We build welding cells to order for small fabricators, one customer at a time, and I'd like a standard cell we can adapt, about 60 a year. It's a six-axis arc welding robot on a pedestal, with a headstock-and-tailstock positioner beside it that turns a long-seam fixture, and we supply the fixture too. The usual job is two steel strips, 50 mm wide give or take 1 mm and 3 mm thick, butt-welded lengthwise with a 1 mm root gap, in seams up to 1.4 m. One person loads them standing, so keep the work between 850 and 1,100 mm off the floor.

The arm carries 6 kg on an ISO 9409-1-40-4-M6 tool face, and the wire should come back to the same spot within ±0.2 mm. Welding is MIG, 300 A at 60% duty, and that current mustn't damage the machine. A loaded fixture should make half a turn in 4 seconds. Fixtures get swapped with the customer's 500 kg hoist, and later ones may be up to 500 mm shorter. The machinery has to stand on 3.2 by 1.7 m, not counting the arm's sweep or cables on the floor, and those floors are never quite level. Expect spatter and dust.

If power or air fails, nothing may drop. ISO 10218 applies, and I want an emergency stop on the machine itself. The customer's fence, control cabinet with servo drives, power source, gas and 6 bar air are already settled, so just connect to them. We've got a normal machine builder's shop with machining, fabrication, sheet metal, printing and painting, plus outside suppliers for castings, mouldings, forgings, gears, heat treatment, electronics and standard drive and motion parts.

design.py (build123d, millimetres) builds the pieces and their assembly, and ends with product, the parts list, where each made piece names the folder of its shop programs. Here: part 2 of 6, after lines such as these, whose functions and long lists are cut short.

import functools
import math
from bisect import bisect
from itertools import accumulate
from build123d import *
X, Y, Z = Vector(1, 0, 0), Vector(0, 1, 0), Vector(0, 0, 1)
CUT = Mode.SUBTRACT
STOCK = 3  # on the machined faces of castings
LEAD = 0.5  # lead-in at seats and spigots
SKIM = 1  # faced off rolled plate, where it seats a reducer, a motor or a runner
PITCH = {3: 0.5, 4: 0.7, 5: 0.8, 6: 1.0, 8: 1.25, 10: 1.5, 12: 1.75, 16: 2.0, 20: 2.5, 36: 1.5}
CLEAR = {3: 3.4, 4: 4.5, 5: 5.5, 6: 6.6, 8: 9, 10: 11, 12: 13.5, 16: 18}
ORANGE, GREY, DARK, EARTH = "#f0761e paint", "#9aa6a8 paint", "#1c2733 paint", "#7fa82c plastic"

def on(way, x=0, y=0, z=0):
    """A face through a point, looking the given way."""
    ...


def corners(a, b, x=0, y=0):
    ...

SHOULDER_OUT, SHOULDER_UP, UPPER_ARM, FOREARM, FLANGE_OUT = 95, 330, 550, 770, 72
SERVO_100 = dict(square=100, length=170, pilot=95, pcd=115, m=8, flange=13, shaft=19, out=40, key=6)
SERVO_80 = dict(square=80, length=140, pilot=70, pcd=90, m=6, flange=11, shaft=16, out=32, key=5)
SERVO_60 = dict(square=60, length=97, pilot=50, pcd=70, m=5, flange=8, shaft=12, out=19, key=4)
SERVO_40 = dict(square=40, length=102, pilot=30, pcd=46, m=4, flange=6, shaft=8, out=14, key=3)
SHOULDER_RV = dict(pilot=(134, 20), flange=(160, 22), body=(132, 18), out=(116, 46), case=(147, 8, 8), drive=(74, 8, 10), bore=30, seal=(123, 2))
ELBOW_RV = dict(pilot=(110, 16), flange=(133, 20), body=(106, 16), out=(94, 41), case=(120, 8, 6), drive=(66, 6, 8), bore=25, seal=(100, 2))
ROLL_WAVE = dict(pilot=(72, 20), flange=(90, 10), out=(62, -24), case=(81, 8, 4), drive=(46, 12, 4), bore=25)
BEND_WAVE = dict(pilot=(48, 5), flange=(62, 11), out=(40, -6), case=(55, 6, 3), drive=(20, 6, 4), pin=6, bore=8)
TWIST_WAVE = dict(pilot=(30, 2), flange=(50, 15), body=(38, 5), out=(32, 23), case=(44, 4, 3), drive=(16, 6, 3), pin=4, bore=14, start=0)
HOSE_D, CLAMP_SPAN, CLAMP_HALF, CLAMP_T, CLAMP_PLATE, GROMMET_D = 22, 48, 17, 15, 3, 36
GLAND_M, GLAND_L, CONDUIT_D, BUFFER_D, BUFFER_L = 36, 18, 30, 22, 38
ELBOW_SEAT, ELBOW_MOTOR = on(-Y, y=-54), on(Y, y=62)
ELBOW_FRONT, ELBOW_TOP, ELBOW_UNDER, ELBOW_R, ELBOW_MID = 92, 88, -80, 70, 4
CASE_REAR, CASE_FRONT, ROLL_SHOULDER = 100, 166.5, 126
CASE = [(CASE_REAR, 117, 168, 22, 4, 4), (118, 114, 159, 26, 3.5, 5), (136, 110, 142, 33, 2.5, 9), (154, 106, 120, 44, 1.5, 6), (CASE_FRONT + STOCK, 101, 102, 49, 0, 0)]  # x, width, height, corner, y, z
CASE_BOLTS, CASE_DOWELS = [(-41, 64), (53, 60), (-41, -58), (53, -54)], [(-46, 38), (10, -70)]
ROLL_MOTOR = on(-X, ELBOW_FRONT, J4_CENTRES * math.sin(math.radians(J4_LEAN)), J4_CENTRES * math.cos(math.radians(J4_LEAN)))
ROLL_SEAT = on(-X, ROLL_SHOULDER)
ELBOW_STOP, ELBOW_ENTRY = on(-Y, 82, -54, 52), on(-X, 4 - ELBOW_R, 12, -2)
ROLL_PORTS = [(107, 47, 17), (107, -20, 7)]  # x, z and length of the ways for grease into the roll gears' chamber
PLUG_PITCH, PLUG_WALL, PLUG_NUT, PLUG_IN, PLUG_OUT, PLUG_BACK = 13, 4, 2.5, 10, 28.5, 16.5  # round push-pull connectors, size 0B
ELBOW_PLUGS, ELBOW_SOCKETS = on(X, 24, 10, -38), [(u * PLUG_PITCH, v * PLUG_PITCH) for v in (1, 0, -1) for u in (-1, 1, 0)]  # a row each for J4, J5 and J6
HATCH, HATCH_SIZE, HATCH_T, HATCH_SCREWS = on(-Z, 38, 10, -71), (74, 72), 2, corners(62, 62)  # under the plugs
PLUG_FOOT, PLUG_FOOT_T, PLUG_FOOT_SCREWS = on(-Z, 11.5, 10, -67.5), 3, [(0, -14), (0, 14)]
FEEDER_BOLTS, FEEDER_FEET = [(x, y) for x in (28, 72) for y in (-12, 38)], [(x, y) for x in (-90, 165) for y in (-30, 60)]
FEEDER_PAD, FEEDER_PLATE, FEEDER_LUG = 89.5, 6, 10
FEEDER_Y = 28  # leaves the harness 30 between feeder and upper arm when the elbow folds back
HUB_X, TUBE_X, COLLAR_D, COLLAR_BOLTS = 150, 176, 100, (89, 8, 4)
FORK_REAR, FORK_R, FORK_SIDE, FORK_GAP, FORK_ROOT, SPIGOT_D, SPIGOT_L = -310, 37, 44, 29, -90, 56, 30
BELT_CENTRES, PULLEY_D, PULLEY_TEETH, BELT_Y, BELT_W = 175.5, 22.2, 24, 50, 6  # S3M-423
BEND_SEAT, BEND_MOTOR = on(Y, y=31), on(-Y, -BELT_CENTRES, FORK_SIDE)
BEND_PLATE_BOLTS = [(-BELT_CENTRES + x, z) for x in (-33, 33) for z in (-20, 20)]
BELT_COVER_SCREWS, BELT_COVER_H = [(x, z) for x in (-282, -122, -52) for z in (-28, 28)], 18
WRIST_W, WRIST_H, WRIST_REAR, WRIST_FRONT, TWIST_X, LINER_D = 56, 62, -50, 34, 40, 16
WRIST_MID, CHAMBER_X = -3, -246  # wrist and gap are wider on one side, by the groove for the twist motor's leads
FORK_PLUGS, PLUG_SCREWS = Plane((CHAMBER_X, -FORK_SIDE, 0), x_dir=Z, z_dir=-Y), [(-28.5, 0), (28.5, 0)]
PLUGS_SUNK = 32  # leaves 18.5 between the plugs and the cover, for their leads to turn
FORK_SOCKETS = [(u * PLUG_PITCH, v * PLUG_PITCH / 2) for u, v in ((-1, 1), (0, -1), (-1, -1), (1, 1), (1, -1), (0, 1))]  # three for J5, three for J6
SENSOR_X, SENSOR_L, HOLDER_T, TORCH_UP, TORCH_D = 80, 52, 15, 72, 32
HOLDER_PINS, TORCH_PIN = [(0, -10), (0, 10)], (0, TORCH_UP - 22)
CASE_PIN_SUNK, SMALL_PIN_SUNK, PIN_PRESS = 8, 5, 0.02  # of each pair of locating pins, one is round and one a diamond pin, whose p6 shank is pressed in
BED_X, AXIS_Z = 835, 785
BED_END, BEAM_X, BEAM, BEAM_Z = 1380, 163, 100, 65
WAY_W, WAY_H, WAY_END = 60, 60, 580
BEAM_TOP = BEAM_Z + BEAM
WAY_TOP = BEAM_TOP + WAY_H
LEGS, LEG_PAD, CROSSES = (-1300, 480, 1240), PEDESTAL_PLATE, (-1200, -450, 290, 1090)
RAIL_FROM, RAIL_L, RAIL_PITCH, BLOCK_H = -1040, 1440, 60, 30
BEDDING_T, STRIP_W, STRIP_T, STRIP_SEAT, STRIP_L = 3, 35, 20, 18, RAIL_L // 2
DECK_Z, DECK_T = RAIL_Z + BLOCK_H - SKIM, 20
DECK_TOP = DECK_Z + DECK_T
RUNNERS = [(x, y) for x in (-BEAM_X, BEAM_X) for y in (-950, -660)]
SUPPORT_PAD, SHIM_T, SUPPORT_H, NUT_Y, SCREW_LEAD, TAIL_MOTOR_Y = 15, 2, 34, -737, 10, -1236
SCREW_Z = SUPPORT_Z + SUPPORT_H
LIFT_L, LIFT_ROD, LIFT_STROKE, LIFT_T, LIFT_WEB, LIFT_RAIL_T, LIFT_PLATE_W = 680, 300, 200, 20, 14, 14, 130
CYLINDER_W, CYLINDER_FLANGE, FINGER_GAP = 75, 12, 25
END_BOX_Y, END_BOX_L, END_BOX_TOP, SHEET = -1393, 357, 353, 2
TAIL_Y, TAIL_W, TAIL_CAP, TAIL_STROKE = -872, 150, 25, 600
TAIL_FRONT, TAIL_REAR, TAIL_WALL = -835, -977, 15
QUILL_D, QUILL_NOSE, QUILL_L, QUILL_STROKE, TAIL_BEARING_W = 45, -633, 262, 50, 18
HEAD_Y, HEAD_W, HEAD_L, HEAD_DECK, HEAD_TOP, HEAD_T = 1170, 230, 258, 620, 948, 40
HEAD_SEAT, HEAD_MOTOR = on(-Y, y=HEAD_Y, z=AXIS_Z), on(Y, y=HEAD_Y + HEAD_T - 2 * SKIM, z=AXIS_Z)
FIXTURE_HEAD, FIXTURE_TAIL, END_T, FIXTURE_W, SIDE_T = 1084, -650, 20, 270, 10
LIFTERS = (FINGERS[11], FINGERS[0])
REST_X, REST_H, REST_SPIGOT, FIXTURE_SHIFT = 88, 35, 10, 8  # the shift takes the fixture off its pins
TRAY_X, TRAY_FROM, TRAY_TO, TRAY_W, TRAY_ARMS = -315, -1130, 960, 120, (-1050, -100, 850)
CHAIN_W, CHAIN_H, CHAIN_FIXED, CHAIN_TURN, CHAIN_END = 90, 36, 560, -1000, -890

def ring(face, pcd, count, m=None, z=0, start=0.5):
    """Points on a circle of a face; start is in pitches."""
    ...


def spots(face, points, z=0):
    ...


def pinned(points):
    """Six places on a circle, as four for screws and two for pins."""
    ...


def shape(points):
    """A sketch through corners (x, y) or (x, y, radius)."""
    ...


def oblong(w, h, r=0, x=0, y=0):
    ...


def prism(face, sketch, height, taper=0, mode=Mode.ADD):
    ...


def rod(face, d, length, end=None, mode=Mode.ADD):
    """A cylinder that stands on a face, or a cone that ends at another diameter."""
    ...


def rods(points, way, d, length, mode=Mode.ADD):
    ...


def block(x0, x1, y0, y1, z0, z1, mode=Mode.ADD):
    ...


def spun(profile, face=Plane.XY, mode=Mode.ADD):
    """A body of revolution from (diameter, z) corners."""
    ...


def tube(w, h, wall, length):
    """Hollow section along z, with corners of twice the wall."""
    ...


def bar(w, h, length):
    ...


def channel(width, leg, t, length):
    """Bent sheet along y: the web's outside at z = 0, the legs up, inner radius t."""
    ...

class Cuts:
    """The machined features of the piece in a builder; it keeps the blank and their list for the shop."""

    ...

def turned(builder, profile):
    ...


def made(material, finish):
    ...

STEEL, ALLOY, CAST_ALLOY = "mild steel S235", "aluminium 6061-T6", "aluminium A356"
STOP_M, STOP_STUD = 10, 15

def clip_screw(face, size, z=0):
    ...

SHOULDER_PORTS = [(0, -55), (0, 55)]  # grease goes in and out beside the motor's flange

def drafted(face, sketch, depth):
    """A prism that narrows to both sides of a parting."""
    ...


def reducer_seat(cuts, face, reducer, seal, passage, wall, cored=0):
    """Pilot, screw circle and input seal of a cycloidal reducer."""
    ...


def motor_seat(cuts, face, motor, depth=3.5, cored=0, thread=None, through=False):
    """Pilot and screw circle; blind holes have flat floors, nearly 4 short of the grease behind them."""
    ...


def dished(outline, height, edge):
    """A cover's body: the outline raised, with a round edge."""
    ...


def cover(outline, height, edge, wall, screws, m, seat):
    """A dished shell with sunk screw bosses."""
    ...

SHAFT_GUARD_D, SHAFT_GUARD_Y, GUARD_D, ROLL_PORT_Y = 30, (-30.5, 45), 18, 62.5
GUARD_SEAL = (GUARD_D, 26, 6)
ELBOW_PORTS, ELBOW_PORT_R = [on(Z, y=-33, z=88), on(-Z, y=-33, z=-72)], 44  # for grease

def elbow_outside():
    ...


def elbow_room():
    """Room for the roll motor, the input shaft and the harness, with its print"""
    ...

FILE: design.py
@made(CAST_ALLOY, ORANGE)
def make_elbow_housing():
    with BuildPart() as p:
        add(elbow_outside())
        add(elbow_room(), mode=CUT)
        cuts = Cuts(p)
        cuts.face("reducer face", ELBOW_SEAT, 150)
        reducer_seat(cuts, ELBOW_SEAT, ELBOW_RV, 35, SHAFT_GUARD_D + 0.1, 8, cored=101)
        cuts.drilled(spots(ELBOW_SEAT, [(0, side * ELBOW_PORT_R) for side in (1, -1)], -ELBOW_RV["pilot"][1] - 0.1), -Y, 5, 7.5, blind=True)
        for port in ELBOW_PORTS:
            cuts.tapped([port.offset(1).origin], port.z_dir, 6, 11)
            cuts.drilled([port.offset(-13).origin], port.z_dir, 4, abs(port.origin.Z) - 13 - ELBOW_PORT_R, blind=True)
        cuts.face("buffer seat", ELBOW_STOP, 34)
        cuts.tapped([ELBOW_STOP.origin], -Y, STOP_M, STOP_STUD + 3)
        cuts.face("motor face", ELBOW_MOTOR, 116, 116)
        motor_seat(cuts, ELBOW_MOTOR, SERVO_80, 17, cored=60, thread=16, through=True)
        cuts.face("front", on(X, ELBOW_FRONT, ELBOW_MID, 5), 136, 196, stock=STOCK + 2)
        cuts.tapped(spots(Plane.YZ, CASE_BOLTS, ELBOW_FRONT), X, 6, 11)
        cuts.drilled(spots(Plane.YZ, CASE_DOWELS, ELBOW_FRONT), X, 6, 10, reamed=True, blind=True)
        cuts.face("feeder pad", on(Z, 50, 5, FEEDER_PAD), 84, 120)
        cuts.tapped(spots(Plane.XY, FEEDER_BOLTS, FEEDER_PAD), Z, 5, 9, through=True)
        cuts.face("gland seat", ELBOW_ENTRY, GLAND_M + 13, stock=5)
        cuts.seat("harness entry", ELBOW_ENTRY, GLAND_M - PITCH[GLAND_M], 14, fit=False)
        cuts.tapped([ELBOW_ENTRY.origin], -X, GLAND_M, 14, through=True)
        cuts.face("hatch seat", HATCH, *[v + 3 for v in HATCH_SIZE], stock=9, r=6.5)
        cuts.pocket("hatch opening", HATCH.shift_origin(HATCH.origin + X * 5), 54, 52, 5.1, 13)
        cuts.pocket("seat of the plug block", HATCH.shift_origin(HATCH.origin - X * 24), 16, 44, 3.1, PLUG_FOOT.origin.Z - HATCH.origin.Z)
        cuts.tapped(spots(HATCH, HATCH_SCREWS), -Z, 3, 7)
        cuts.tapped(spots(PLUG_FOOT, PLUG_FOOT_SCREWS), -Z, 3, 7.5, through=True)
        cuts.zero((-ELBOW_R, -47, 0), -X, 6)
        return cuts.done()


@made("aluminium 5052-H32", ORANGE)
def make_elbow_hatch():  # on liquid gasket
    with BuildPart() as p:
        flat(oblong(*HATCH_SIZE, 6), HATCH_T, [(HATCH_SCREWS, CLEAR[3])])
        return Cuts(p).done()


@made("PA12", "white plastic")
def make_plug_block():  # takes the harness's sockets outside the hatch, and goes in with them
    with BuildPart() as p:
        (front, y, z), seat = ELBOW_PLUGS.origin, PLUG_FOOT.origin.Z
        rear, toe, top = front - PLUG_WALL, PLUG_FOOT.origin.X - 4.5, z + PLUG_PITCH + 7
        prism(on(-Y, y=y + 20), shape([(toe, seat - PLUG_FOOT_T), (front, seat - PLUG_FOOT_T, 2), (front, top), (rear, top), (rear, seat, 3), (toe, seat)]), 40)
        rods(spots(ELBOW_PLUGS, ELBOW_SOCKETS), -X, 9.3, PLUG_WALL, CUT)
        cuts = Cuts(p)
        cuts.sunk(spots(PLUG_FOOT, PLUG_FOOT_SCREWS, PLUG_FOOT_T), -Z, 3, PLUG_FOOT_T)
        return cuts.done()


@made(ALLOY, "aluminium")
def make_shaft_guard():  # keeps the harness off the elbow's input shaft
    with BuildPart() as p:
        length = SHAFT_GUARD_Y[1] - SHAFT_GUARD_Y[0]
        rod(Plane.XY, SHAFT_GUARD_D, length)
        rod(Plane.XY, SHAFT_GUARD_D - 3, length, mode=CUT)
        return Cuts(p, section=dict(type="tube", d=SHAFT_GUARD_D, wall=1.5)).done()


@made(ALLOY, ORANGE)
def make_roll_motor_plate():  # it shuts the roll gears' grease in, on liquid gasket
    with BuildPart() as p:
        t = CASE_REAR - ELBOW_FRONT
        prism(Plane.XY, oblong(114, 166, 21, *CASE[0][4:]), t)
        rod(Plane.XY, 20, t, mode=CUT)
        rods(spots(Plane.XY, CASE_BOLTS), Z, CLEAR[6], t, CUT)
        cuts = Cuts(p)
        motor_seat(cuts, on(-Z, ROLL_MOTOR.origin.Y, ROLL_MOTOR.origin.Z), SERVO_60, t, thread=t, through=True)
        cuts.drilled(spots(Plane.XY, CASE_DOWELS), -Z, 6, t, reamed=True)
        cuts.seat("seal seat", on(-Z), *GUARD_SEAL[1:], cored=20)
        return cuts.done()


CASE_SCREW_X, ZERO_MARK = 118, on(-Y, 117, -51, -8)


@functools.cache
def gear_case_outside():
    with BuildPart() as p:
        loft([Plane.YZ.offset(x) * oblong(w, h, r, y, z) for x, w, h, r, y, z in CASE])
        prism(Plane.YZ.offset(CASE_REAR), oblong(*CASE[0][1:]), -STOCK, taper=3)
    return p.part


@functools.cache
def gear_case_room():
    """The room for the roll drive, with its prints"""
    with BuildPart() as p:
        spun([(0, 72), (38, 72), (40, CASE_REAR - STOCK), (87, CASE_REAR - STOCK), (84, ROLL_SHOULDER - STOCK, 3), (67, ROLL_SHOULDER - STOCK), (65, 170), (62, 195), (0, 195)], on(X))
    return p.part


@made(CAST_ALLOY, ORANGE)
def make_gear_case():
    with BuildPart() as p:
        add(gear_case_outside())
        add(gear_case_room(), mode=CUT)
        cuts = Cuts(p)
        rear, front = on(-X, CASE_REAR), on(X, CASE_FRONT)
        cuts.face("rear", on(-X, CASE_REAR, *CASE[0][4:]), 136, 188)
        cuts.seat("reducer room", rear, 93, ROLL_SHOULDER - CASE_REAR, cored=64, fit=False)
        cuts.seat("pinion room", ROLL_MOTOR.offset(ELBOW_FRONT - CASE_REAR), 44, 14, fit=False)
        cuts.tapped(ring(ROLL_SEAT, *ROLL_WAVE["case"]), -X, 4, 10)
        cuts.drilled(spots(Plane.YZ, CASE_DOWELS, CASE_REAR), -X, 6, 9, reamed=True, blind=True)
        cuts.face("front", front, 120)
        cuts.seat("bearing seat", front, 77.98, CASE_FRONT - HUB_X, cored=62)
        cuts.seat("reducer pilot", on(X, HUB_X), ROLL_WAVE["pilot"][0], HUB_X - ROLL_SHOULDER + 1, cored=62, sunk=True)
        for y, z in CASE_BOLTS:
            cuts.face("screw notch", on(X, CASE_SCREW_X, y + math.copysign(9, y), z + math.copysign(9, z)), 32, 32, stock=CASE_FRONT - CASE_SCREW_X, r=6.5)
        cuts.drilled(spots(Plane.YZ, CASE_BOLTS, CASE_REAR), -X, CLEAR[6], CASE_SCREW_X - CASE_REAR)
        cuts.face("zero mark seat", ZERO_MARK, 24, 38, r=3.5)
        for x, z, length in ROLL_PORTS:
            cuts.tapped([(x, ROLL_PORT_Y, z)], Y, 6, 12)
            cuts.drilled([(x, ROLL_PORT_Y - 15, z)], Y, 4, length)
        cuts.zero((CASE_FRONT - 5, -CASE[-1][1] / 2 - 1.5, 0), -Y, 6)
        return cuts.done()


@made("stainless steel 304", "stainless steel")
def make_zero_mark():
    with BuildPart() as p:
        prism(Plane.XY, oblong(20, 32, 2), 2)
        prism(Plane.XY, shape([(-11, -3), (-5, 0), (-11, 3)]), 2, mode=CUT)
        return Cuts(p).done()


@made(STEEL, DARK)
def make_feeder_plate():
    with BuildPart() as p:
        prism(Plane.XY, oblong(275, 126, 10, 37.5, FEEDER_Y + 15), FEEDER_PLATE)
        rods(spots(Plane.XY, FEEDER_BOLTS), Z, CLEAR[5], FEEDER_PLATE, CUT)
        prism(Plane.XY, oblong(70, 70, 10, -30, FEEDER_Y + 15), FEEDER_PLATE, mode=CUT)
        cuts = Cuts(p)
        cuts.tapped(spots(on(Z, y=FEEDER_Y), FEEDER_FEET, FEEDER_PLATE), Z, 6, FEEDER_PLATE, through=True)
        return cuts.done()


# ---------------------------------------------------------------- forearm
@made("steel C45", ORANGE)
def make_roll_hub():
    with BuildPart() as p:
        h, pcd = TUBE_X - HUB_X, ROLL_WAVE["drive"]
        cuts = turned(p, [(GUARD_D + 1, -3), (29, -3), (29.96, -2.5), (29.96, 0), (59, 0), (60.015, 0.5), (60.015, h - 8), (COLLAR_D - 1, h - 8), (COLLAR_D, h - 7.5), (COLLAR_D, h),
                          (61, h), (60, h - 0.5), (60, h - 3), (GUARD_D + 1, h - 3), (GUARD_D + 0.1, h - 3.5), (GUARD_D + 0.1, -2.5)])
        cuts.drilled(ring(Plane.XY, *pcd, z=h - 3), Z, 8, 9, flat=True)
        cuts.drilled(ring(Plane.XY, *pcd, z=h - 12), Z, CLEAR[4], h - 12)
        cuts.tapped(ring(Plane.XY, *COLLAR_BOLTS, z=h), Z, 4, 8, through=True)
        cuts.zero((-COLLAR_D / 2, 0, h - 4), -X)
        return cuts.done()


@made(ALLOY, "aluminium")
def make_roll_guard():  # lines the reducer's hollow for the wrist cables
    with BuildPart() as p:
        length = TUBE_X - 3 - ELBOW_FRONT
        rod(Plane.XY, GUARD_D, length)
        rod(Plane.XY, GUARD_D - 2, length, mode=CUT)
        return Cuts(p, section=dict(type="tube", d=GUARD_D, wall=1)).done()


TUBE_SCREWS = [on(way, FORK_REAR + SPIGOT_L / 2, 0, way.Z * (FORK_R - 3)) for way in (Z, -Z)]
TUBE_L, FORK_PIN = FOREARM + FORK_REAR - TUBE_X, on(Y, FORK_REAR + SPIGOT_L / 2, FORK_SIDE)  # a dowel clocks the fork on the tube


@made(ALLOY, ORANGE)
def make_forearm_tube():
    with BuildPart() as p:
        end = TUBE_L + SPIGOT_L - 0.5
        cuts = turned(p, [(40, -2.5), (59, -2.5), (59.96, -2), (59.96, 0), (COLLAR_D, 0), (COLLAR_D, 7), (COLLAR_D - 2, 8), (80, 8), (77, 24), (67, TUBE_L - 30), (67, TUBE_L),
                          (SPIGOT_D - 0.05, TUBE_L), (SPIGOT_D - 0.05, end - 1), (SPIGOT_D - 1, end), (40, end)])
        cuts.drilled(ring(Plane.XY, *COLLAR_BOLTS), -Z, CLEAR[4], 8)
        for side in (1, -1):
            cuts.tapped([(0, side * SPIGOT_D / 2, TUBE_L + SPIGOT_L / 2)], Y * side, 8, 9, through=True)
        cuts.drilled([(SPIGOT_D / 2, 0, TUBE_L + SPIGOT_L / 2)], X, 6, 9, reamed=True)
        return cuts.done()


def fork_outline(inset=0):
    return shape([(FORK_REAR + inset, inset - FORK_R, 12), (FORK_R - inset, inset - FORK_R, FORK_R - inset - 0.5), (FORK_R - inset, FORK_R - inset, FORK_R - inset - 0.5), (FORK_REAR + inset, FORK_R - inset, 12)])


@functools.cache
def fork_outside():
    with BuildPart() as p:
        rod(on(-X, FORK_REAR + 14), 72, 15 + STOCK, end=70)
        add(drafted(Plane.XZ, oblong(100, 100, 0, FORK_REAR - STOCK + 50), FORK_SIDE), mode=Mode.INTERSECT)
        add(drafted(Plane.XZ, fork_outline(), FORK_SIDE + STOCK))
    return p.part


@functools.cache
def fork_gap():
    """The gap between the cheeks, with the scoops at its root and its prints."""
    with BuildPart() as p:
        prism(on(Z, y=WRIST_MID, z=-55), shape([(55, -FORK_GAP + 2), (55, FORK_GAP - 2), (FORK_ROOT, FORK_GAP - 2, 22), (FORK_ROOT, -FORK_GAP + 2, 22)]), 110)
        for side in (1, -1):
            spun([(0, 0), (44, 0), (44, 100), (0, 100)], Plane((FORK_ROOT + 22, WRIST_MID, side * 34), x_dir=Y, z_dir=(-1, 0, side * 0.36)))
    return p.part


@functools.cache
def fork_room():
    """The cable chamber behind the motor, and the tube's socket, with their prints"""
    with BuildPart() as p:
        for side in (1, -1):
            prism(Plane.XZ, oblong(50, 50, 12, CHAMBER_X), side * 62, taper=1.5)
        rod(on(-X, -260), SPIGOT_D - 8, 80)
    return p.part


def fork_windows():
    """The motor's window and one that saves weight, with their prints"""
    return [drafted(Plane.XZ, outline, 62) for outline in (oblong(52, 48, 7, -BELT_CENTRES), oblong(36, 38, 9, -121))]


@made(CAST_ALLOY, ORANGE)
def make_wrist_fork():
    with BuildPart() as p:
        add(fork_outside())
        add([fork_gap(), fork_room(), *fork_windows()], mode=CUT)
        cuts = Cuts(p)
        for side in (1, -1):
            cuts.face("cover face", on(Y * side, (FORK_REAR + FORK_R) / 2, side * FORK_SIDE), 370, 96)
            cuts.tapped(spots(Plane.XZ, BELT_COVER_SCREWS, -side * FORK_SIDE), Y * side, 3, 7)
        belt_side, cable_side = on(Y, y=FORK_SIDE), on(-Y, y=-FORK_SIDE)
        cuts.seat("reducer room", belt_side, BEND_WAVE["flange"][0] + 1, FORK_SIDE - BEND_SEAT.origin.Y, fit=False)
        cuts.seat("reducer pilot", BEND_SEAT, BEND_WAVE["pilot"][0], 8)
        cuts.tapped(ring(BEND_SEAT, *BEND_WAVE["case"]), Y, 3, 7.5, through=True)
        cuts.tapped(spots(Plane.XZ, BEND_PLATE_BOLTS, -BEND_MOTOR.origin.Y), Y, 4, 10)
        cuts.tapped(spots(FORK_PLUGS, PLUG_SCREWS), -Y, 3, 8)
        cuts.seat("bearing seat", on(Y, y=WRIST_MID - FORK_GAP + 2), 36.99, 13, lead=False)  # bored through, in line with the reducer's pilot
        cuts.seat("bearing entry", cable_side, 37.2, 1.5)
        cuts.pocket("inner cheeks", on(Z, -5, WRIST_MID, FORK_R + 1), 122, 2 * FORK_GAP, 8.5, 2 * FORK_R + 2)
        socket = on(-X, FORK_REAR)
        cuts.face("tube face", socket, 76)
        cuts.seat("tube socket", socket, SPIGOT_D, SPIGOT_L, cored=SPIGOT_D - 8)
        for face in TUBE_SCREWS:
            cuts.face("screw seat", face, 16)
            cuts.drilled([face.origin], face.z_dir, CLEAR[8], 8)
        cuts.drilled([FORK_PIN.origin], Y, 6, FORK_SIDE - SPIGOT_D / 2 + 5, reamed=True)
        cuts.zero((0, 6 - FORK_SIDE, FORK_R), Z)
        return cuts.done()


@made("PA12", ORANGE)
def make_belt_cover():
    return cover(fork_outline(1), BELT_COVER_H, 9, 3, BELT_COVER_SCREWS, 3, 7)


@made("PA12", "white plastic")
def make_fork_plug_block():  # holds the forearm cables' sockets deep in the chamber, and comes out with them
    with BuildPart() as p:
        block(-23, 23, -13, 13, -PLUGS_SUNK - PLUG_WALL, PLUG_FOOT_T)
        prism(Plane.XY, oblong(64, 10, 2), PLUG_FOOT_T)
        block(-20, 20, -13, 13, -PLUGS_SUNK, PLUG_FOOT_T, CUT)
        rods(spots(Plane.XY, FORK_SOCKETS, -PLUGS_SUNK), -Z, 9.3, PLUG_WALL, CUT)
        rods(spots(Plane.XY, PLUG_SCREWS), Z, CLEAR[3], PLUG_FOOT_T, CUT)
        return Cuts(p).done()


@made(ALLOY, "aluminium")
def make_bend_motor_plate():  # its slots tension the belt
    with BuildPart() as p:
        prism(Plane.XY, oblong(81, 54, 6), 4)
        rod(Plane.XY, SERVO_40["pilot"] + 0.3, 4, mode=CUT)
        for x, z in BEND_PLATE_BOLTS:
            prism(Plane.XY, oblong(7.5, 4.5, 2.2, x + BELT_CENTRES, z), 4, mode=CUT)
        cuts = Cuts(p)
        cuts.sunk(ring(Plane.XY, SERVO_40["pcd"], 4, z=4), Z, SERVO_40["m"], 4)
        return cuts.done()


# ---------------------------------------------------------------- wrist and tool
MOTOR_POCKET, TRUNNION_D, GROOVE_W, GROOVE_DEEP = SERVO_40["square"] + 1, 30, 16, 5.5
TRUNNION_SEAT, BEND_WALL = on(-Y, y=WRIST_MID - WRIST_W / 2), on(-Y, y=MOTOR_POCKET / 2)
BEND_WALL_T = WRIST_MID + (WRIST_W - MOTOR_POCKET) / 2
BEND_SCREWS, (BEND_PIN, _) = pinned(ring(BEND_WALL, *BEND_WAVE["drive"], start=1))
TWIST_PLATE_SCREWS, TWIST_PLATE_PINS, WRIST_CAP_SCREWS = corners(30, 52, WRIST_MID), [(-10, -26.5), (-10, 26.5)], [(WRIST_MID, -26), (WRIST_MID, 26)]


@made(ALLOY, ORANGE)
def make_wrist_body():  # the motor's leads lie in a groove beside it, open at both ends, and leave through the trunnion
    with BuildPart() as p:
        prism(on(X, WRIST_REAR, WRIST_MID), oblong(WRIST_W, WRIST_H, 10), WRIST_FRONT - WRIST_REAR)
        cuts, front, length = Cuts(p), on(X, WRIST_FRONT, WRIST_MID), WRIST_FRONT - WRIST_REAR
        cuts.face("front", front, 82, 82, stock=1)
        cuts.note("boss", "outside", X, face=front, w=WRIST_W, h=WRIST_H, r=10, depth=length + 1)
        cuts.face("rear", on(-X, WRIST_REAR, WRIST_MID), 82, 82, stock=12)
        for way, x in ((X, WRIST_FRONT), (-X, WRIST_REAR)):
            cuts.pocket("motor pocket", on(way, x), MOTOR_POCKET, MOTOR_POCKET, 5.5, length / 2 + 0.5)
            cuts.pocket("lead groove", on(way, x, (GROOVE_W - MOTOR_POCKET) / 2 - GROOVE_DEEP), GROOVE_W, GROOVE_W, 5.1, length / 2 + 0.5)
        cuts.drilled(spots(Plane.YZ, TWIST_PLATE_PINS, WRIST_FRONT), X, 4, SMALL_PIN_SUNK, reamed=True, blind=True)
        cuts.tapped(spots(Plane.YZ, TWIST_PLATE_SCREWS, WRIST_FRONT), X, 3, 8)
        cuts.tapped(spots(Plane.YZ, WRIST_CAP_SCREWS, WRIST_REAR), -X, 3, 8)
        cuts.seat("trunnion seat", TRUNNION_SEAT, TRUNNION_D, WRIST_W - MOTOR_POCKET - BEND_WALL_T + 0.5)
        cuts.face("screw seats", BEND_WALL, TRUNNION_D - 0.6, stock=3)
        cuts.drilled([BEND_WALL.origin, BEND_PIN], -Y, BEND_WAVE["pin"], BEND_WALL_T, reamed=True)  # a pilot pin in line with the trunnion, and a diamond pin that drives
        cuts.sunk(BEND_SCREWS, -Y, 4, BEND_WALL_T)
        cuts.zero((0, -18, WRIST_H / 2), Z)
        return cuts.done()


@made("PA12", DARK)
def make_wrist_cap():  # over the twist motor's encoder, in the root of the fork
    with BuildPart() as p:
        height = WRIST_REAR - WRIST_FRONT + SERVO_40["length"] + 3
        prism(Plane.XY, oblong(WRIST_W, WRIST_H, 10, WRIST_MID), 3)
        add(dished(oblong(48, 41, 14, WRIST_MID), height, 4))
        add(dished(oblong(44, 37, 12, WRIST_MID), height - 2, 2), mode=CUT)
        rods(spots(Plane.XY, WRIST_CAP_SCREWS), Z, CLEAR[3], 3, CUT)
        return Cuts(p).done()


@made("steel C45", "steel")
def make_trunnion():  # hollow, for the twist motor's cables; its collar and the bearing shut it in
    with BuildPart() as p:
        return turned(p, [(LINER_D + 1, -5), (TRUNNION_D - 1, -5), (TRUNNION_D + 0.06, -4.5), (TRUNNION_D + 0.06, 0), (33, 0), (33, 2), (28, 2), (28, 4), (25.012, 4), (25.012, 10.5), (24, 11),
                          (LINER_D + 4, 11), (LINER_D, 9), (LINER_D, -4.5)]).done()


@made(ALLOY, ORANGE)
def make_twist_motor_plate():
    with BuildPart() as p:
        t, d = TWIST_X - WRIST_FRONT, SERVO_40["pilot"]
        prism(Plane.XY, oblong(WRIST_W, WRIST_H, 10, WRIST_MID), t)
        rod(Plane.XY, d - 2, t, mode=CUT)
        cuts = Cuts(p)
        cuts.seat("pilot of motor and reducer", on(Z, z=t), d, t, cored=d - 2)
        cuts.drilled(spots(Plane.XY, TWIST_PLATE_PINS, t), Z, 4, t, reamed=True)
        cuts.sunk(ring(Plane.XY, SERVO_40["pcd"], 4, z=t), Z, SERVO_40["m"], t)
        cuts.tapped(ring(Plane.XY, *TWIST_WAVE["case"], z=t, start=0), Z, 3, t, through=True)
        cuts.drilled(spots(Plane.XY, TWIST_PLATE_SCREWS, t), Z, CLEAR[3], t)
        cuts.zero((0, WRIST_H / 2, t / 2), Y, 4)
        return cuts.done()


FLANGE_T, FLANGE_BOLTS, FLANGE_PIN, SENSOR_PIN = FLANGE_OUT - TWIST_X - TWIST_WAVE["out"][1], (40, 4, 6), (20, 0), (-20, 0)
FLANGE_WEB = FLANGE_T - 4


@made("steel C45", "steel")
def make_tool_flange():  # ISO 9409-1-40-4-M6
    with BuildPart() as p:
        cuts = turned(p, [(0, -2), (9, -2), (9.97, -1.5), (9.97, 0), (49, 0), (49.98, 0.5), (49.98, FLANGE_T - 0.5), (49, FLANGE_T), (26, FLANGE_T), (25, FLANGE_T - 0.5), (25, FLANGE_WEB), (0, FLANGE_WEB)])
        screws, (pin, _) = pinned(ring(Plane.XY, *TWIST_WAVE["drive"], z=FLANGE_WEB))
        cuts.sunk(screws, Z, 3, FLANGE_WEB)
        cuts.drilled([pin], Z, TWIST_WAVE["pin"], FLANGE_WEB, reamed=True)  # the spigot centres it, and a diamond pin drives it
        cuts.tapped(ring(Plane.XY, *FLANGE_BOLTS, z=FLANGE_T), Z, 6, FLANGE_T, through=True)
        cuts.drilled([(*FLANGE_PIN, FLANGE_T)], Z, 6, FLANGE_T, reamed=True)
        cuts.zero((0, 25, FLANGE_T / 2), Y)
        return cuts.done()


@made("phenolic laminate", "#3a3028 plastic")
def make_insulator():  # with the bushes under its screws, keeps the welding current out of the wrist; a spigot and a dowel on each side
    with BuildPart() as p:
        t = SENSOR_X - FLANGE_OUT
        cuts = turned(p, [(0, -3), (24, -3), (24.95, -2.5), (24.95, 0), (54, 0), (54, t), (24.95, t), (24.95, t + 2.5), (24, t + 3), (0, t + 3)])
        cuts.drilled(ring(Plane.XY, *FLANGE_BOLTS, z=t), Z, CLEAR[6], t)
        cuts.drilled([(*FLANGE_PIN, 0)], -Z, 6, t / 2, reamed=True, blind=True)
        cuts.drilled([(*SENSOR_PIN, t)], Z, 6, t / 2, reamed=True, blind=True)
        return cuts.done()


HOLDER_BOLTS, HOLDER_SLIT = (20, 2, 5), 1.6

@made(ALLOY, "aluminium")
def make_torch_holder():
    with BuildPart() as p:
        prism(Plane.XY, shape([(-17, -17, 12), (17, -17, 12), (17, 34), (23, 50), (23, TORCH_UP + 17, 4), (11, TORCH_UP + 21), (11, TORCH_UP + 33, 2),
                               (-11, TORCH_UP + 33, 2), (-11, TORCH_UP + 21), (-23, TORCH_UP + 17, 4), (-23, 50), (-17, 34)]), HOLDER_T)
        cuts = Cuts(p)
        cuts.seat("torch bore", on(Z, 0, TORCH_UP, HOLDER_T), TORCH_D, HOLDER_T)
        cuts.drilled(ring(Plane.XY, *HOLDER_BOLTS, z=HOLDER_T, start=0), Z, CLEAR[5], HOLDER_T)
        cuts.drilled(spots(Plane.XY, [*HOLDER_PINS, TORCH_PIN], HOLDER_T), Z, 4, HOLDER_T, reamed=True)
        cuts.drilled([(11, TORCH_UP + 26, HOLDER_T / 2)], X, CLEAR[5], 11)
        cuts.tapped([(-11, TORCH_UP + 26, HOLDER_T / 2)], -X, 5, 11, through=True)
        block(-HOLDER_SLIT / 2, HOLDER_SLIT / 2, TORCH_UP, TORCH_UP + 34, 0, HOLDER_T, CUT)
        cuts.note("slit", "slit", X, root=Vector(0, TORCH_UP + TORCH_D / 2 - 2, HOLDER_T / 2), toward=Y, along=Z, width=HOLDER_SLIT, length=HOLDER_T)
        return cuts.done()


# ---------------------------------------------------------------- bed; sections are built along z, plates flat
def flat(outline, t, holes=()):
    """A plate from its outline, with cut holes (points, diameter)."""
    prism(Plane.XY, outline, t)
    for points, d in holes:
        rods(spots(Plane.XY, points), Z, d, t, CUT)


ANCHOR_OUT, PANEL_GROMMET_Z, END_BOX_SCREWS, END_BOX_W = 66, 100, (-1340, -1100), 2 * (BEAM_X + BEAM / 2 + SHEET)
RAIL_SCREWS = [RAIL_PITCH * (k + 0.5) for k in range(RAIL_L // RAIL_PITCH)]
STRIP_SCREWS, STRIPS = [RAIL_PITCH * (2 * k + 1) for k in range(STRIP_L // RAIL_PITCH // 2)], (0, STRIP_L)
SUPPORT_Y, JACK_AT = (CROSSES[0] + 53, CROSSES[2] + 34), (ANCHOR_OUT, 32)
# The support units BK20 and BF20: width, height of the screws' seats, and each one's length and holes
SUPPORT_W, SUPPORT_SEAT, BK20, BF20 = 88, 41.5, dict(length=35, holes=corners(70, 19)), dict(length=26, holes=[(-35, 0), (35, 0)])


@made(STEEL, ORANGE)
def make_bed_beam():
    with BuildPart() as p:
        section = tube(BEAM, BEAM, 5, 2 * BED_END)
        cuts = Cuts(p, section=section)
        for side in (1, -1):
            cuts.tapped([(side * BEAM / 2, 0, BED_END + y) for y in END_BOX_SCREWS], X * side, 5, 5, through=True)
        return cuts.done()


@made(STEEL, ORANGE)
def make_way_beam():
    with BuildPart() as p:
        section = tube(WAY_W, WAY_H, 6, BED_END + WAY_END)
        cuts = Cuts(p, section=section)
        cuts.tapped([(0, -WAY_H / 2, BED_END + RAIL_FROM + y + s) for y in STRIPS for s in STRIP_SCREWS], -Y, 6, 6, through=True)
        return cuts.done()


@made(STEEL, ORANGE)
def make_rail_strip():  # a rail's seat and shoulder; the four are set level and parallel in epoxy from a straightedge, then screwed down
    with BuildPart() as p:
        block(-STRIP_W / 2, STRIP_W / 2, 0, STRIP_L, 0, STRIP_T)
        cuts = Cuts(p, section=dict(type="rect", w=STRIP_T, h=STRIP_W))
        cuts.face("rail seat", on(Z, 6, STRIP_L / 2, STRIP_SEAT), 32, STRIP_L + 30, stock=STRIP_T - STRIP_SEAT)
        cuts.tapped([(0, s, STRIP_SEAT) for s in RAIL_SCREWS if s < STRIP_L], Z, 5, STRIP_SEAT, through=True)
        cuts.drilled([(0, s, STRIP_SEAT) for s in STRIP_SCREWS], Z, 11, 7, flat=True)
        cuts.drilled([(0, s, STRIP_SEAT - 7) for s in STRIP_SCREWS], Z, CLEAR[6], STRIP_SEAT - 7)
        return cuts.done()


@made(STEEL, ORANGE)
def make_cross_beam():
    with BuildPart() as p:
        section = tube(BEAM, BEAM, 5, 2 * BEAM_X - BEAM)
        return Cuts(p, section=section).done()


def bearing_pad(unit, length):
    with BuildPart() as p:
        flat(oblong(SUPPORT_W + 12, length, 3, 0, 20 - length / 2), SUPPORT_PAD)
        cuts = Cuts(p)
        cuts.tapped(spots(Plane.XY, unit["holes"], SUPPORT_PAD), Z, 8, SUPPORT_PAD, through=True)
        return cuts.done()


@made(STEEL, ORANGE)
def make_support_pad():  # for the BK20
    return bearing_pad(BK20, 80)


@made(STEEL, ORANGE)
def make_end_pad():  # for the BF20
    return bearing_pad(BF20, 55)


@made(STEEL, ORANGE)
def make_bed_leg():
    with BuildPart() as p:
        section = tube(80, 80, 5, BEAM_Z - LEG_PAD)
        return Cuts(p, section=section).done()


@made(STEEL, ORANGE)
def make_leg_pad():
    with BuildPart() as p:
        flat(oblong(140, 100, 5, 20), LEG_PAD, [([(ANCHOR_OUT, 0)], 18), ([(0, 0)], 16)])
        cuts = Cuts(p)
        cuts.tapped([(*JACK_AT, LEG_PAD)], Z, 12, LEG_PAD, through=True)  # a screw levels the bed before it is grouted
        return cuts.done()


@made("steel DC01", ORANGE)
def make_end_box():
    with BuildPart() as p:
        bent = channel(END_BOX_W, END_BOX_TOP - BEAM_Z, SHEET, END_BOX_L)
        holes = [(END_BOX_Y + END_BOX_L - y, END_BOX_TOP - BEAM_Z - BEAM / 2) for y in END_BOX_SCREWS]
        rods([(-END_BOX_W, y, z) for y, z in holes], X, CLEAR[5] + 0.5, 2 * END_BOX_W, CUT)
        return Cuts(p, channel=bent, leg_holes=[(*h, CLEAR[5] + 0.5) for h in holes]).done()


@made("steel DC01", ORANGE)
def make_end_panel():
    with BuildPart() as p:
        w, h = END_BOX_W / 2 - SHEET, END_BOX_TOP - SHEET
        flat(shape([(-w, BEAM_Z), (w, BEAM_Z), (w, h, SHEET + 0.5), (-w, h, SHEET + 0.5)]), SHEET, [([(0, PANEL_GROMMET_Z)], GROMMET_D)])
        return Cuts(p).done()


TRAY_EDGE, TRAY_SCREW_Z, TRAY_ARM_T, CHAIN_BOLTS = TRAY_X + TRAY_W / 2, 18, 12, (-25, 25)
CHAIN_PAD, CHAIN_FEET = 5, [(x, CHAIN_FIXED + 16) for x in (-48, 48)]


@made("steel DC01", "#f2a03c paint")
def make_chain_tray():
    with BuildPart() as p:
        bent = channel(TRAY_W, 32, SHEET, TRAY_TO - TRAY_FROM)
        holes = [(y - TRAY_FROM, TRAY_SCREW_Z, CLEAR[6] + 0.4) for y in TRAY_ARMS]
        rods([(-TRAY_W, y, z) for y, z, _ in holes], X, CLEAR[6] + 0.4, 2 * TRAY_W, CUT)
        return Cuts(p, channel=bent, leg_holes=holes).done()


@made(STEEL, "#f2a03c paint")
def make_chain_pad():
    with BuildPart() as p:
        flat(oblong(TRAY_W - 10, 30, 3, 0, CHAIN_FEET[0][1]), CHAIN_PAD)
        cuts = Cuts(p)
        cuts.tapped(spots(Plane.XY, CHAIN_FEET, CHAIN_PAD), Z, 4, CHAIN_PAD, through=True)
        return cuts.done()


@made(STEEL, ORANGE)
def make_tray_arm():
    with BuildPart() as p:
        flat(shape([(TRAY_EDGE, 6), (TRAY_EDGE + 40, 6), (-BEAM_X, BEAM_Z), (-BEAM_X - 38, BEAM_Z), (TRAY_EDGE + 18, 30), (TRAY_EDGE, 30)]), TRAY_ARM_T)
        cuts = Cuts(p)
        cuts.tapped([(TRAY_EDGE, TRAY_SCREW_Z, TRAY_ARM_T / 2)], -X, 6, 12)
        return cuts.done()


@made(STEEL, ORANGE)
def make_slide_motor_plate():  # the motor is lined up by its coupling before it is screwed tight
    with BuildPart() as p:
        flat(shape([(-55, BEAM_TOP - SCREW_Z), (55, BEAM_TOP - SCREW_Z), (55, 50, 8), (-55, 50, 8)]), 12, [([(0, 0)], SERVO_80["pilot"] + 1)])
        cuts = Cuts(p)
        cuts.tapped(ring(Plane.XY, SERVO_80["pcd"], 4, z=12), Z, SERVO_80["m"], 12, through=True)
        return cuts.done()


NUT_BOLTS, NUT_HANGER_T, HANGER_W, HANGER_BOLTS, HANGER_DOWELS, HANGER_DOWEL_SUNK = (51, 4, 6), 48, 120, corners(56, 30), [(-50, 0), (50, 0)], 14
HANGER_SEAT = on(Z, y=NUT_Y - NUT_HANGER_T / 2, z=DECK_Z + SKIM)
SLIDE_STOP_T, SLIDE_OVERRUN, SLIDE_BUFFERS, SWITCH_AT, SWITCH_SCREWS = 20, 3, [(-45, 34), (45, 34)], (45, -8), (-14, 14)
SLIDE_STOPS = [Plane((0, NUT_Y - NUT_HANGER_T - SLIDE_OVERRUN - BUFFER_L, SCREW_Z), x_dir=-X, z_dir=Y), on(-Y, y=NUT_Y + TAIL_STROKE + SLIDE_OVERRUN + BUFFER_L, z=SCREW_Z)]


@made(STEEL, ORANGE)
def make_slide_stop():  # across the bed at each end of the nut hanger's travel, with two buffers and a limit switch
    with BuildPart() as p:
        w = BEAM_X - WAY_W / 2
        flat(shape([(-w, -46), (w, -46), (w, 9), (70, 52, 5), (16, 52, 3), (16, -16, 15), (-16, -16, 15), (-16, 52, 3), (-70, 52, 5), (-w, 9)]), SLIDE_STOP_T)
        cuts = Cuts(p)
        cuts.tapped(spots(Plane.XY, SLIDE_BUFFERS, SLIDE_STOP_T), Z, STOP_M, SLIDE_STOP_T, through=True)
        cuts.tapped([(SWITCH_AT[0], SWITCH_AT[1] + v, SLIDE_STOP_T) for v in SWITCH_SCREWS], Z, 4, 10)
        return cuts.done()


@made(STEEL, "blackened steel")
def make_nut_hanger():  # its seat is milled first, and lies on the fixed jaw while the nut's face and bore are cut square to it
    with BuildPart() as p:
        top, under, spare = HANGER_SEAT.origin.Z - SCREW_Z, -38, 2
        block(-HANGER_W / 2, HANGER_W / 2, under, top + spare, 0, NUT_HANGER_T + spare)
        cuts = Cuts(p, section=dict(type="rect", w=NUT_HANGER_T + spare, h=HANGER_W))
        seat, front = on(Y, y=top, z=NUT_HANGER_T / 2), on(Z, z=NUT_HANGER_T)
        cuts.face("seat", seat, HANGER_W + 24, NUT_HANGER_T + 28, stock=spare)
        cuts.tapped(spots(seat, HANGER_BOLTS), Y, 8, 14)
        cuts.drilled(spots(seat, HANGER_DOWELS), Y, 6, HANGER_DOWEL_SUNK, reamed=True, blind=True)
        cuts.face("nut face", front.shift_origin(front.origin + Y * (top + under) / 2), HANGER_W + 24, top - under + 24, stock=spare)
        cuts.seat("nut bore", front, 40, NUT_HANGER_T)
        cuts.tapped(ring(front, *NUT_BOLTS), Z, 6, 12)
        return cuts.done()


# ---------------------------------------------------------------- lifters and carriage
CYLINDER_BOLTS, RUNNER_BOLTS, TAIL_FOOT_BOLTS = (50, 100), (32, 36), corners(184, 130)
GUIDE_AT, GUIDE_D, GUIDE_L, BUSH_D, BUSH_BOLTS, LIFT_WEB_L = (232, 28), 20, 280, 32, (43, 4, 5), 2 * (LIFT_ROD - 20)
CHAIN_EAR = [(TRAY_X + x, CHAIN_END + 15) for x in CHAIN_BOLTS]
BLADE_PLACE = Plane((170, -805, DECK_TOP), x_dir=Y, z_dir=Z)  # where the gap blade is kept, on two pins


def cylinder_faces(y, z):
    """Their ports look outward."""
    return [Plane((side * LIFT_ROD, y, z), x_dir=X * side, z_dir=Z) for side in (1, -1)]


def guide_faces(y, z):
    return [on(Z, side * GUIDE_AT[0], y + GUIDE_AT[1], z) for side in (1, -1)]


def cylinder_bolts(y, z):
    return [q for face in cylinder_faces(y, z) for q in spots(face, corners(*CYLINDER_BOLTS))]


def bush_bolts(y, z):
    return [q for face in guide_faces(y, z) for q in ring(face, *BUSH_BOLTS)]


def lifter_openings(y):
    """A notch at each end for a cylinder, and a hole for each guide's bush."""
    for face in cylinder_faces(y, 0):
        prism(face, oblong(2 * CYLINDER_W + 3, CYLINDER_W + 3, 5, CYLINDER_W / 2), DECK_T, mode=CUT)
    for face in guide_faces(y, 0):
        rod(face, BUSH_D + 0.8, DECK_T, mode=CUT)


def lifter_threads(cuts, y):
    cuts.tapped(cylinder_bolts(y, DECK_T), Z, 8, DECK_T, through=True)
    cuts.tapped(bush_bolts(y, DECK_T), Z, 5, DECK_T, through=True)


@made(STEEL, ORANGE)
def make_lifter_plate():
    with BuildPart() as p:
        flat(oblong(LIFT_L, LIFT_PLATE_W, 5), DECK_T)
        lifter_openings(0)
        cuts = Cuts(p)
        lifter_threads(cuts, 0)
        return cuts.done()


@made(STEEL, ORANGE)
def make_lifter_spacer():
    with BuildPart() as p:
        section = bar(35, DECK_Z - WAY_TOP, 100)
        return Cuts(p, section=section).done()


@made(STEEL, ORANGE)
def make_carriage():  # nothing is welded to it, so that the runners' seats stay flat
    with BuildPart() as p:
        y, w, wing, ear, rear = LIFTERS[1], BEAM_X + 32, LIFT_L / 2, TRAY_X - CHAIN_W / 2, -1000
        near, far = y - LIFT_PLATE_W / 2, y + LIFT_PLATE_W / 2
        flat(shape([(-w, rear, 5), (w, rear, 5), (w, near, 10), (wing, near, 5), (wing, far, 5), (-wing, far, 5), (-wing, near, 5), (-w, near, 10),
                    (-w, CHAIN_END + 40, 10), (ear, CHAIN_END + 40, 5), (ear, CHAIN_END - 10, 5), (-w, CHAIN_END - 10, 10)]), DECK_T, [([(0, TAIL_Y)], 60)])
        prism(Plane.XY, oblong(220, 110, 15, 0, -670), DECK_T, mode=CUT)
        lifter_openings(y)
        cuts = Cuts(p)
        cuts.drilled(spots(Plane.XY, [(x, v) for x in (-100, 100) for v in (rear + 20, y)], DECK_T), Z, CLEAR[6], DECK_T, tooling=True)
        for side in (1, -1):
            cuts.face("runner seat", on(-Z, side * BEAM_X, (rear + far) / 2, SKIM), 52, far - rear + 24, stock=SKIM)
        hanger = on(-Z, y=HANGER_SEAT.origin.Y, z=SKIM)
        cuts.face("seat of the nut hanger", hanger, HANGER_W + 26, NUT_HANGER_T + 28, stock=SKIM)
        cuts.drilled(spots(hanger, HANGER_DOWELS), -Z, 6, DECK_T - SKIM, reamed=True)
        cuts.drilled(spots(hanger, HANGER_BOLTS, SKIM - DECK_T), Z, CLEAR[8], DECK_T)
        cuts.drilled(spots(BLADE_PLACE, SIDE_PINS, -DECK_Z), Z, 6, SIDE_PIN_SUNK, reamed=True, blind=True)
        cuts.drilled(spots(Plane.XY, [q for x, v in RUNNERS for q in corners(*RUNNER_BOLTS, x, v)] + CHAIN_EAR, DECK_T), Z, CLEAR[5], DECK_T)
        cuts.tapped(spots(on(Z, y=TAIL_Y), TAIL_FOOT_BOLTS, DECK_T), Z, 10, DECK_T, through=True)
        lifter_threads(cuts, y)
        return cuts.done()


@made(STEEL, ORANGE)
def make_lift_bar():
    with BuildPart() as p:
        section = bar(100, LIFT_T, LIFT_L)
        cuts = Cuts(p, section=section)
        cuts.drilled([(0, LIFT_T / 2, LIFT_L / 2 + side * LIFT_ROD) for side in (1, -1)], Y, CLEAR[10], LIFT_T)
        cuts.tapped([(GUIDE_AT[1], -LIFT_T / 2, LIFT_L / 2 + side * GUIDE_AT[0]) for side in (1, -1)], -Y, 12, LIFT_T, through=True)
        return cuts.done()


@made(STEEL, ORANGE)
def make_lift_web():
    with BuildPart() as p:
        section = bar(10, LIFT_WEB, LIFT_WEB_L)
        return Cuts(p, section=section).done()


@made(STEEL, ORANGE)
def make_lift_rail():  # right over the piston rods, whose screws go in through it
    with BuildPart() as p:
        section = bar(35, LIFT_RAIL_T, LIFT_L)
        cuts = Cuts(p, section=section)
        for side in (1, -1):
            cuts.pocket("slot for a rest", on(Y, 0.5 - FIXTURE_SHIFT / 2, LIFT_RAIL_T / 2, LIFT_L / 2 + side * REST_X), REST_SPIGOT + FIXTURE_SHIFT + 3, REST_SPIGOT + 3, 5.1, 11)
        cuts.drilled([(0, LIFT_RAIL_T / 2, LIFT_L / 2 + side * LIFT_ROD) for side in (1, -1)], Y, 18, LIFT_RAIL_T)
        return cuts.done()


@made(STEEL, ORANGE)
def make_lift_rib():
    with BuildPart() as p:
        flat(shape([(0, 0), (24, 0), (24, 4), (10, LIFT_WEB), (0, LIFT_WEB)]), 6)
        return Cuts(p).done()


# ---------------------------------------------------------------- tailstock
COLUMN_FOOT, TAIL_UNDER = DECK_TOP + 15, AXIS_Z - TAIL_W / 2
JUNCTION_AT, FILTER_AT, VALVE_AT = on(-X, -TAIL_W / 2, TAIL_Y, 445), on(-Y, 0, TAIL_Y - TAIL_W / 2, 625), on(-Y, -10, TAIL_Y - TAIL_W / 2, 455)
JUNCTION_BOLTS, FILTER_BOLTS, VALVE_BOLTS = [(0, -58), (0, 58)], [(-20, 27), (20, 27)], [(0, -18), (0, 18)]
SLEEVE_BOLTS, SLEEVE_FLANGE, SLEEVE_D, KEY_Y = (76, 4, 6), 14, 60, TAIL_FRONT + 7
OIL_HOLES, THRUST_CAP_T, THRUST_CAP_BOLTS = (25, 92), 12, (76, 4, 6)
SCREW_COLLAR_D, COLLAR_SEAT, END_PLAY = 32, TAIL_WALL - SKIM, 0.15  # the quill screw's collar, its seat from the tailstock's rear face, and its play each way
STOP_BUTTON_AT, STOP_BUTTON_BOLTS = on(X, TAIL_W / 2, -900, 620), [(-22, 42), (22, -42)]
QUILL_SWITCH, QUILL_SWITCH_L = on(-X, -QUILL_D / 2 - 1, KEY_Y, AXIS_Z), 45


@made(STEEL, ORANGE)
def make_tail_foot():
    with BuildPart() as p:
        flat(oblong(TAIL_W + 66, TAIL_W + 20, 5), COLUMN_FOOT - DECK_TOP, [([(0, 0)], 60)])
        cuts = Cuts(p)
        cuts.drilled(spots(Plane.XY, TAIL_FOOT_BOLTS, COLUMN_FOOT - DECK_TOP), Z, CLEAR[10], COLUMN_FOOT - DECK_TOP)
        return cuts.done()


@made(STEEL, ORANGE)
def make_tail_column():
    with BuildPart() as p:
        section = tube(TAIL_W, TAIL_W, 6, TAIL_UNDER - TAIL_CAP - COLUMN_FOOT)
        cuts = Cuts(p, section=section)
        for face, bolts, m in ((JUNCTION_AT, JUNCTION_BOLTS, 5), (FILTER_AT, FILTER_BOLTS, 5), (VALVE_AT, VALVE_BOLTS, 4), (STOP_BUTTON_AT, STOP_BUTTON_BOLTS, 5)):
            cuts.tapped([q - Vector(0, TAIL_Y, COLUMN_FOOT) for q in spots(face, bolts)], face.z_dir, m, 6, through=True)
        return cuts.done()


@made(STEEL, ORANGE)
def make_tail_cap():
    with BuildPart() as p:
        flat(oblong(TAIL_W + 16, TAIL_W + 16, 4), TAIL_CAP)
        return Cuts(p).done()


@made(STEEL, ORANGE)
def make_tail_shell():
    with BuildPart() as p:
        section = tube(TAIL_W, TAIL_W, 6, TAIL_FRONT - TAIL_REAR - 2 * TAIL_WALL)
        cuts = Cuts(p, section=section)
        cuts.tapped([(-TAIL_W / 2, TAIL_W / 2 - 18, s) for s in OIL_HOLES], -X, 6, 6, through=True)
        return cuts.done()


@made(STEEL, ORANGE)
def make_tail_front():
    with BuildPart() as p:
        flat(oblong(TAIL_W, TAIL_W, 12), TAIL_WALL, [([(0, 0)], SLEEVE_D - 2)])
        cuts = Cuts(p)
        cuts.seat("sleeve bore", on(Z, z=TAIL_WALL), SLEEVE_D, TAIL_WALL, cored=SLEEVE_D - 2)
        cuts.tapped(ring(Plane.XY, *SLEEVE_BOLTS, z=TAIL_WALL), Z, 6, TAIL_WALL, through=True)
        return cuts.done()


@made(STEEL, ORANGE)
def make_tail_rear():
    with BuildPart() as p:
        flat(oblong(TAIL_W, TAIL_W, 12), TAIL_WALL)
        cuts = Cuts(p)
        cuts.face("seat of the collar", on(Z, z=COLLAR_SEAT), SCREW_COLLAR_D + 4, stock=SKIM)  # sized from the outer face, so that the plate's thickness stays out of the end play
        cuts.drilled([(0, 0, COLLAR_SEAT)], Z, 18, COLLAR_SEAT, reamed=True)
        cuts.tapped(ring(Plane.XY, *THRUST_CAP_BOLTS), -Z, 6, TAIL_WALL, through=True)
        return cuts.done()


@made("steel C45", "blackened steel")
def make_thrust_cap():  # the handwheel's hub bears on it while the quill is drawn back
    with BuildPart() as p:
        t = THRUST_CAP_T
        cuts = turned(p, [(19.5, 0), (100, 0), (100, t - 2), (96, t), (18.5, t), (18.5, LEAD)])
        cuts.sunk(ring(Plane.XY, *THRUST_CAP_BOLTS, z=t), Z, 6, t)
        return cuts.done()


@made("phosphor bronze", "bronze")
def make_quill_sleeve():
    with BuildPart() as p:
        f, d = SLEEVE_FLANGE, SLEEVE_D - 0.03
        cuts = turned(p, [(QUILL_D + 1, -60), (d - 1, -60), (d, -59.5), (d, 0), (90, 0), (90, f - 1), (88, f), (QUILL_D + 1, f), (QUILL_D, f - 0.5), (QUILL_D, -59.5)])
        cuts.drilled(ring(Plane.XY, *SLEEVE_BOLTS, z=f), Z, CLEAR[6], f)
        for way in (X, -Y):  # the key, and the clamp on top
            cuts.tapped([way * 45 + Z * (KEY_Y - TAIL_FRONT)], way, 6, 24, through=True)
        cuts.tapped([(-45, 0, KEY_Y - TAIL_FRONT)], -X, 8, 24, through=True, pitch=1)  # for the quill's switch
        return cuts.done()


@made("steel C45", "steel")
def make_quill():
    with BuildPart() as p:
        d, seat = QUILL_D - 0.05, -TAIL_BEARING_W
        cuts = turned(p, [(0, -0.2), (24, -0.2), (25.015, -0.7), (25.015, seat), (31, seat), (31, seat - 4), (d - 2, seat - 4), (d, seat - 5), (d, 1 - QUILL_L), (d - 2, -QUILL_L), (0, -QUILL_L)])
        cuts.tapped([(0, 0, -0.2)], Z, 10, 17)  # a washer clamps the bearing to its shoulder
        cuts.tapped([(0, 0, -QUILL_L)], -Z, 20, QUILL_STROKE + 26)  # left-handed
        cuts.pocket("keyway", on(X, QUILL_D / 2, 0, KEY_Y - QUILL_NOSE + QUILL_STROKE / 2), 6.2, QUILL_STROKE + 6.2, 3.05, 3)
        cuts.seat("switch recess", on(-X, -QUILL_D / 2, 0, KEY_Y - QUILL_NOSE), 12, 4, fit=False)  # it faces the switch only with the quill run home
        return cuts.done()


SPINDLE_TIP, WHEEL_HUB = 104, 30


@made("steel C45", "steel")
def make_quill_screw():  # left-handed, so that a clockwise turn advances the quill; z = 0 is the tailstock's rear face
    with BuildPart() as p:
        c, hub, neck, start = COLLAR_SEAT + END_PLAY, -THRUST_CAP_T - END_PLAY, TAIL_WALL + 10, TAIL_WALL + 16
        cuts = turned(p, [(0, hub - WHEEL_HUB), (15, hub - WHEEL_HUB), (15.98, hub - WHEEL_HUB + LEAD), (15.98, hub), (17.94, hub), (17.94, c), (SCREW_COLLAR_D, c), (SCREW_COLLAR_D, neck),
                          (16, neck), (16, start), (20, start), (20, SPINDLE_TIP - 2), (16, SPINDLE_TIP), (0, SPINDLE_TIP)])
        cuts.thread(20, (0, 0, SPINDLE_TIP), (0, 0, start), True)
        cuts.face("flat for the set screw", on(-Y, 0, -7, -THRUST_CAP_T - WHEEL_HUB / 2), 24, 14, stock=2, r=5.5)
        return cuts.done()


# ---------------------------------------------------------------- headstock
HEAD_PAD, HEAD_SOLE, HEAD_SIDE, HEAD_WALL, HEAD_FOOT_L = 20, 15, 10, 20, 350
HEAD_SHIM, HEAD_SHIM_SLOT, HEAD_SHIM_T, HEAD_WASHER_T = 50, 13, 4, 5
HEAD_FOOT, HEAD_FOOT_Y = BEAM_TOP + HEAD_PAD + HEAD_SHIM_T + HEAD_SOLE, BED_END - HEAD_FOOT_L / 2
HEAD_BOLTS, BED_EARTH = corners(2 * BEAM_X, 280), (BEAM_X, 40)
HEAD_BACK, DECK_GROMMET_Y = HEAD_Y + HEAD_L, HEAD_Y + 180
HEAD_FRAME_Y, HEAD_PLATE_BOLTS = HEAD_Y - SKIM + HEAD_T, corners(170, 260)
HEAD_BOX_L = HEAD_BACK - HEAD_FRAME_Y - HEAD_WALL
LID_SCREWS = [(x * (HEAD_W - HEAD_SIDE) / 2, z) for x in (1, -1) for z in (670, 890)]
# The earth brush hangs on the head plate, under the return ring
BRUSH_AT, BRUSH_BOLTS, BRUSH_FOOT, SHOE = HEAD_SEAT.offset(SKIM), [(-58, -152), (58, -152)], 10, (80, 12)
SHOE_Y, BRUSH_UNDER = FIXTURE_HEAD + 11, -185
BRUSH_TERMINAL, RETURN_CLIP_SIZE = Plane((25, SHOE_Y, AXIS_Z + BRUSH_UNDER), x_dir=-Y, z_dir=-Z), (14, 14)
RETURN_CLIP = Plane((HEAD_W / 2, HEAD_Y + HEAD_WALL / 2, AXIS_Z + BRUSH_UNDER - 7), x_dir=-Y, z_dir=X)
HEAD_STOP_AT = on(X, HEAD_W / 2, HEAD_BACK - 48, 800)  # the second stop button, at the end where strips are loaded
# A switch on a post looks past the drive disc at the fixture's head end, face up or face down, from 5 away
SWITCH_POST_L, SWITCH_POST_BOLTS = HEAD_Y - SKIM - FIXTURE_HEAD - BUFFER_L, [(-27, 0), (27, 0)]
SWITCH_POST_AT = on(-Y, 76, HEAD_Y - SKIM, AXIS_Z + 151)
FIXTURE_SWITCH = SWITCH_POST_AT.offset(SWITCH_POST_L)


@made(STEEL, ORANGE)
def make_head_pad():
    with BuildPart() as p:
        flat(oblong(70, HEAD_FOOT_L, 5), HEAD_PAD)
        cuts = Cuts(p)
        cuts.tapped([(0, y, HEAD_PAD) for x, y in HEAD_BOLTS if x > 0], Z, 12, HEAD_PAD, through=True)
        return cuts.done()


@made(STEEL, ORANGE)
def make_head_foot():  # wide holes let the headstock be lined up with the quill
    with BuildPart() as p:
        flat(oblong(2 * BEAM_X + 70, HEAD_FOOT_L, 5), HEAD_SOLE, [(HEAD_BOLTS, 17)])
        cuts = Cuts(p)
        cuts.tapped([(*BED_EARTH, HEAD_SOLE)], Z, 8, HEAD_SOLE, through=True)  # earth point
        return cuts.done()


@made(STEEL, ORANGE)
def make_head_wall():
    with BuildPart() as p:
        flat(oblong(HEAD_W, HEAD_DECK - 15 - HEAD_FOOT), HEAD_WALL)
        cuts = Cuts(p)
        cuts.tapped([(HEAD_W / 2, (HEAD_FOOT + HEAD_DECK - 15) / 2 - clip_screw(RETURN_CLIP, RETURN_CLIP_SIZE).Z, HEAD_WALL / 2)], X, 5, 12)  # for the return lead's clip
        return cuts.done()


@made(STEEL, ORANGE)
def make_head_cheek():
    with BuildPart() as p:
        h = HEAD_DECK - 15 - HEAD_FOOT
        flat(shape([(0, 0), (185, 0), (110, h), (0, h)]), 12)
        return Cuts(p).done()


@made(STEEL, ORANGE)
def make_head_rib():
    with BuildPart() as p:
        h = HEAD_DECK - 15 - HEAD_FOOT
        flat(shape([(0, 0), (0, h), (-50, h), (-110, 0)]), 12)
        return Cuts(p).done()


@made(STEEL, ORANGE)
def make_head_deck():
    with BuildPart() as p:
        flat(oblong(HEAD_W, HEAD_L), 15, [([(0, DECK_GROMMET_Y - HEAD_Y - HEAD_L / 2)], GROMMET_D)])
        return Cuts(p).done()


def head_outline():
    return oblong(HEAD_W, HEAD_TOP - HEAD_DECK, 0, 0, (HEAD_TOP + HEAD_DECK) / 2 - AXIS_Z)


@made(STEEL, ORANGE)
def make_head_frame():  # the front of the welded box, which the head plate is screwed to
    with BuildPart() as p:
        flat(head_outline(), HEAD_WALL)
        prism(Plane.XY, oblong(140, 150, 12), HEAD_WALL, mode=CUT)
        cuts = Cuts(p)
        cuts.tapped(spots(Plane.XY, HEAD_PLATE_BOLTS, HEAD_WALL), Z, 12, HEAD_WALL, through=True)
        return cuts.done()


@made(STEEL, ORANGE)
def make_head_plate():
    with BuildPart() as p:
        flat(head_outline(), HEAD_T)
        cuts, front, rear = Cuts(p), on(Z, z=HEAD_T - SKIM), on(-Z, z=SKIM)
        cuts.drilled(spots(Plane.XY, corners(150, 150), HEAD_T), Z, CLEAR[6], HEAD_T, tooling=True)
        cuts.face("reducer face", front, 170, stock=SKIM)
        reducer_seat(cuts, front, SHOULDER_RV, 42, 36, 12)
        cuts.face("motor face", rear, 116, 136, stock=SKIM)
        motor_seat(cuts, rear, SERVO_100, thread=12)
        cuts.tapped(spots(rear, SHOULDER_PORTS), -Z, 6, 18, through=True)
        cuts.drilled(spots(Plane.XY, HEAD_PLATE_BOLTS, HEAD_T), Z, CLEAR[12], HEAD_T)
        cuts.tapped(spots(Plane.XY, BRUSH_BOLTS, HEAD_T), Z, 8, 18)
        cuts.tapped([(x, z - AXIS_Z, HEAD_T) for x, y, z in spots(SWITCH_POST_AT, SWITCH_POST_BOLTS)], Z, 6, 16)
        cuts.zero((0, 136, HEAD_T), Z)
        return cuts.done()


@made(STEEL, ORANGE)
def make_switch_post():  # carries the fixture's switch
    with BuildPart() as p:
        section = bar(70, 20, SWITCH_POST_L)
        cuts = Cuts(p, section=section)
        cuts.drilled(spots(Plane.XY, SWITCH_POST_BOLTS, SWITCH_POST_L), Z, CLEAR[6], SWITCH_POST_L)
        cuts.tapped(spots(Plane.XY, [(v, 0) for v in SWITCH_SCREWS], SWITCH_POST_L), Z, 4, 10)
        return cuts.done()
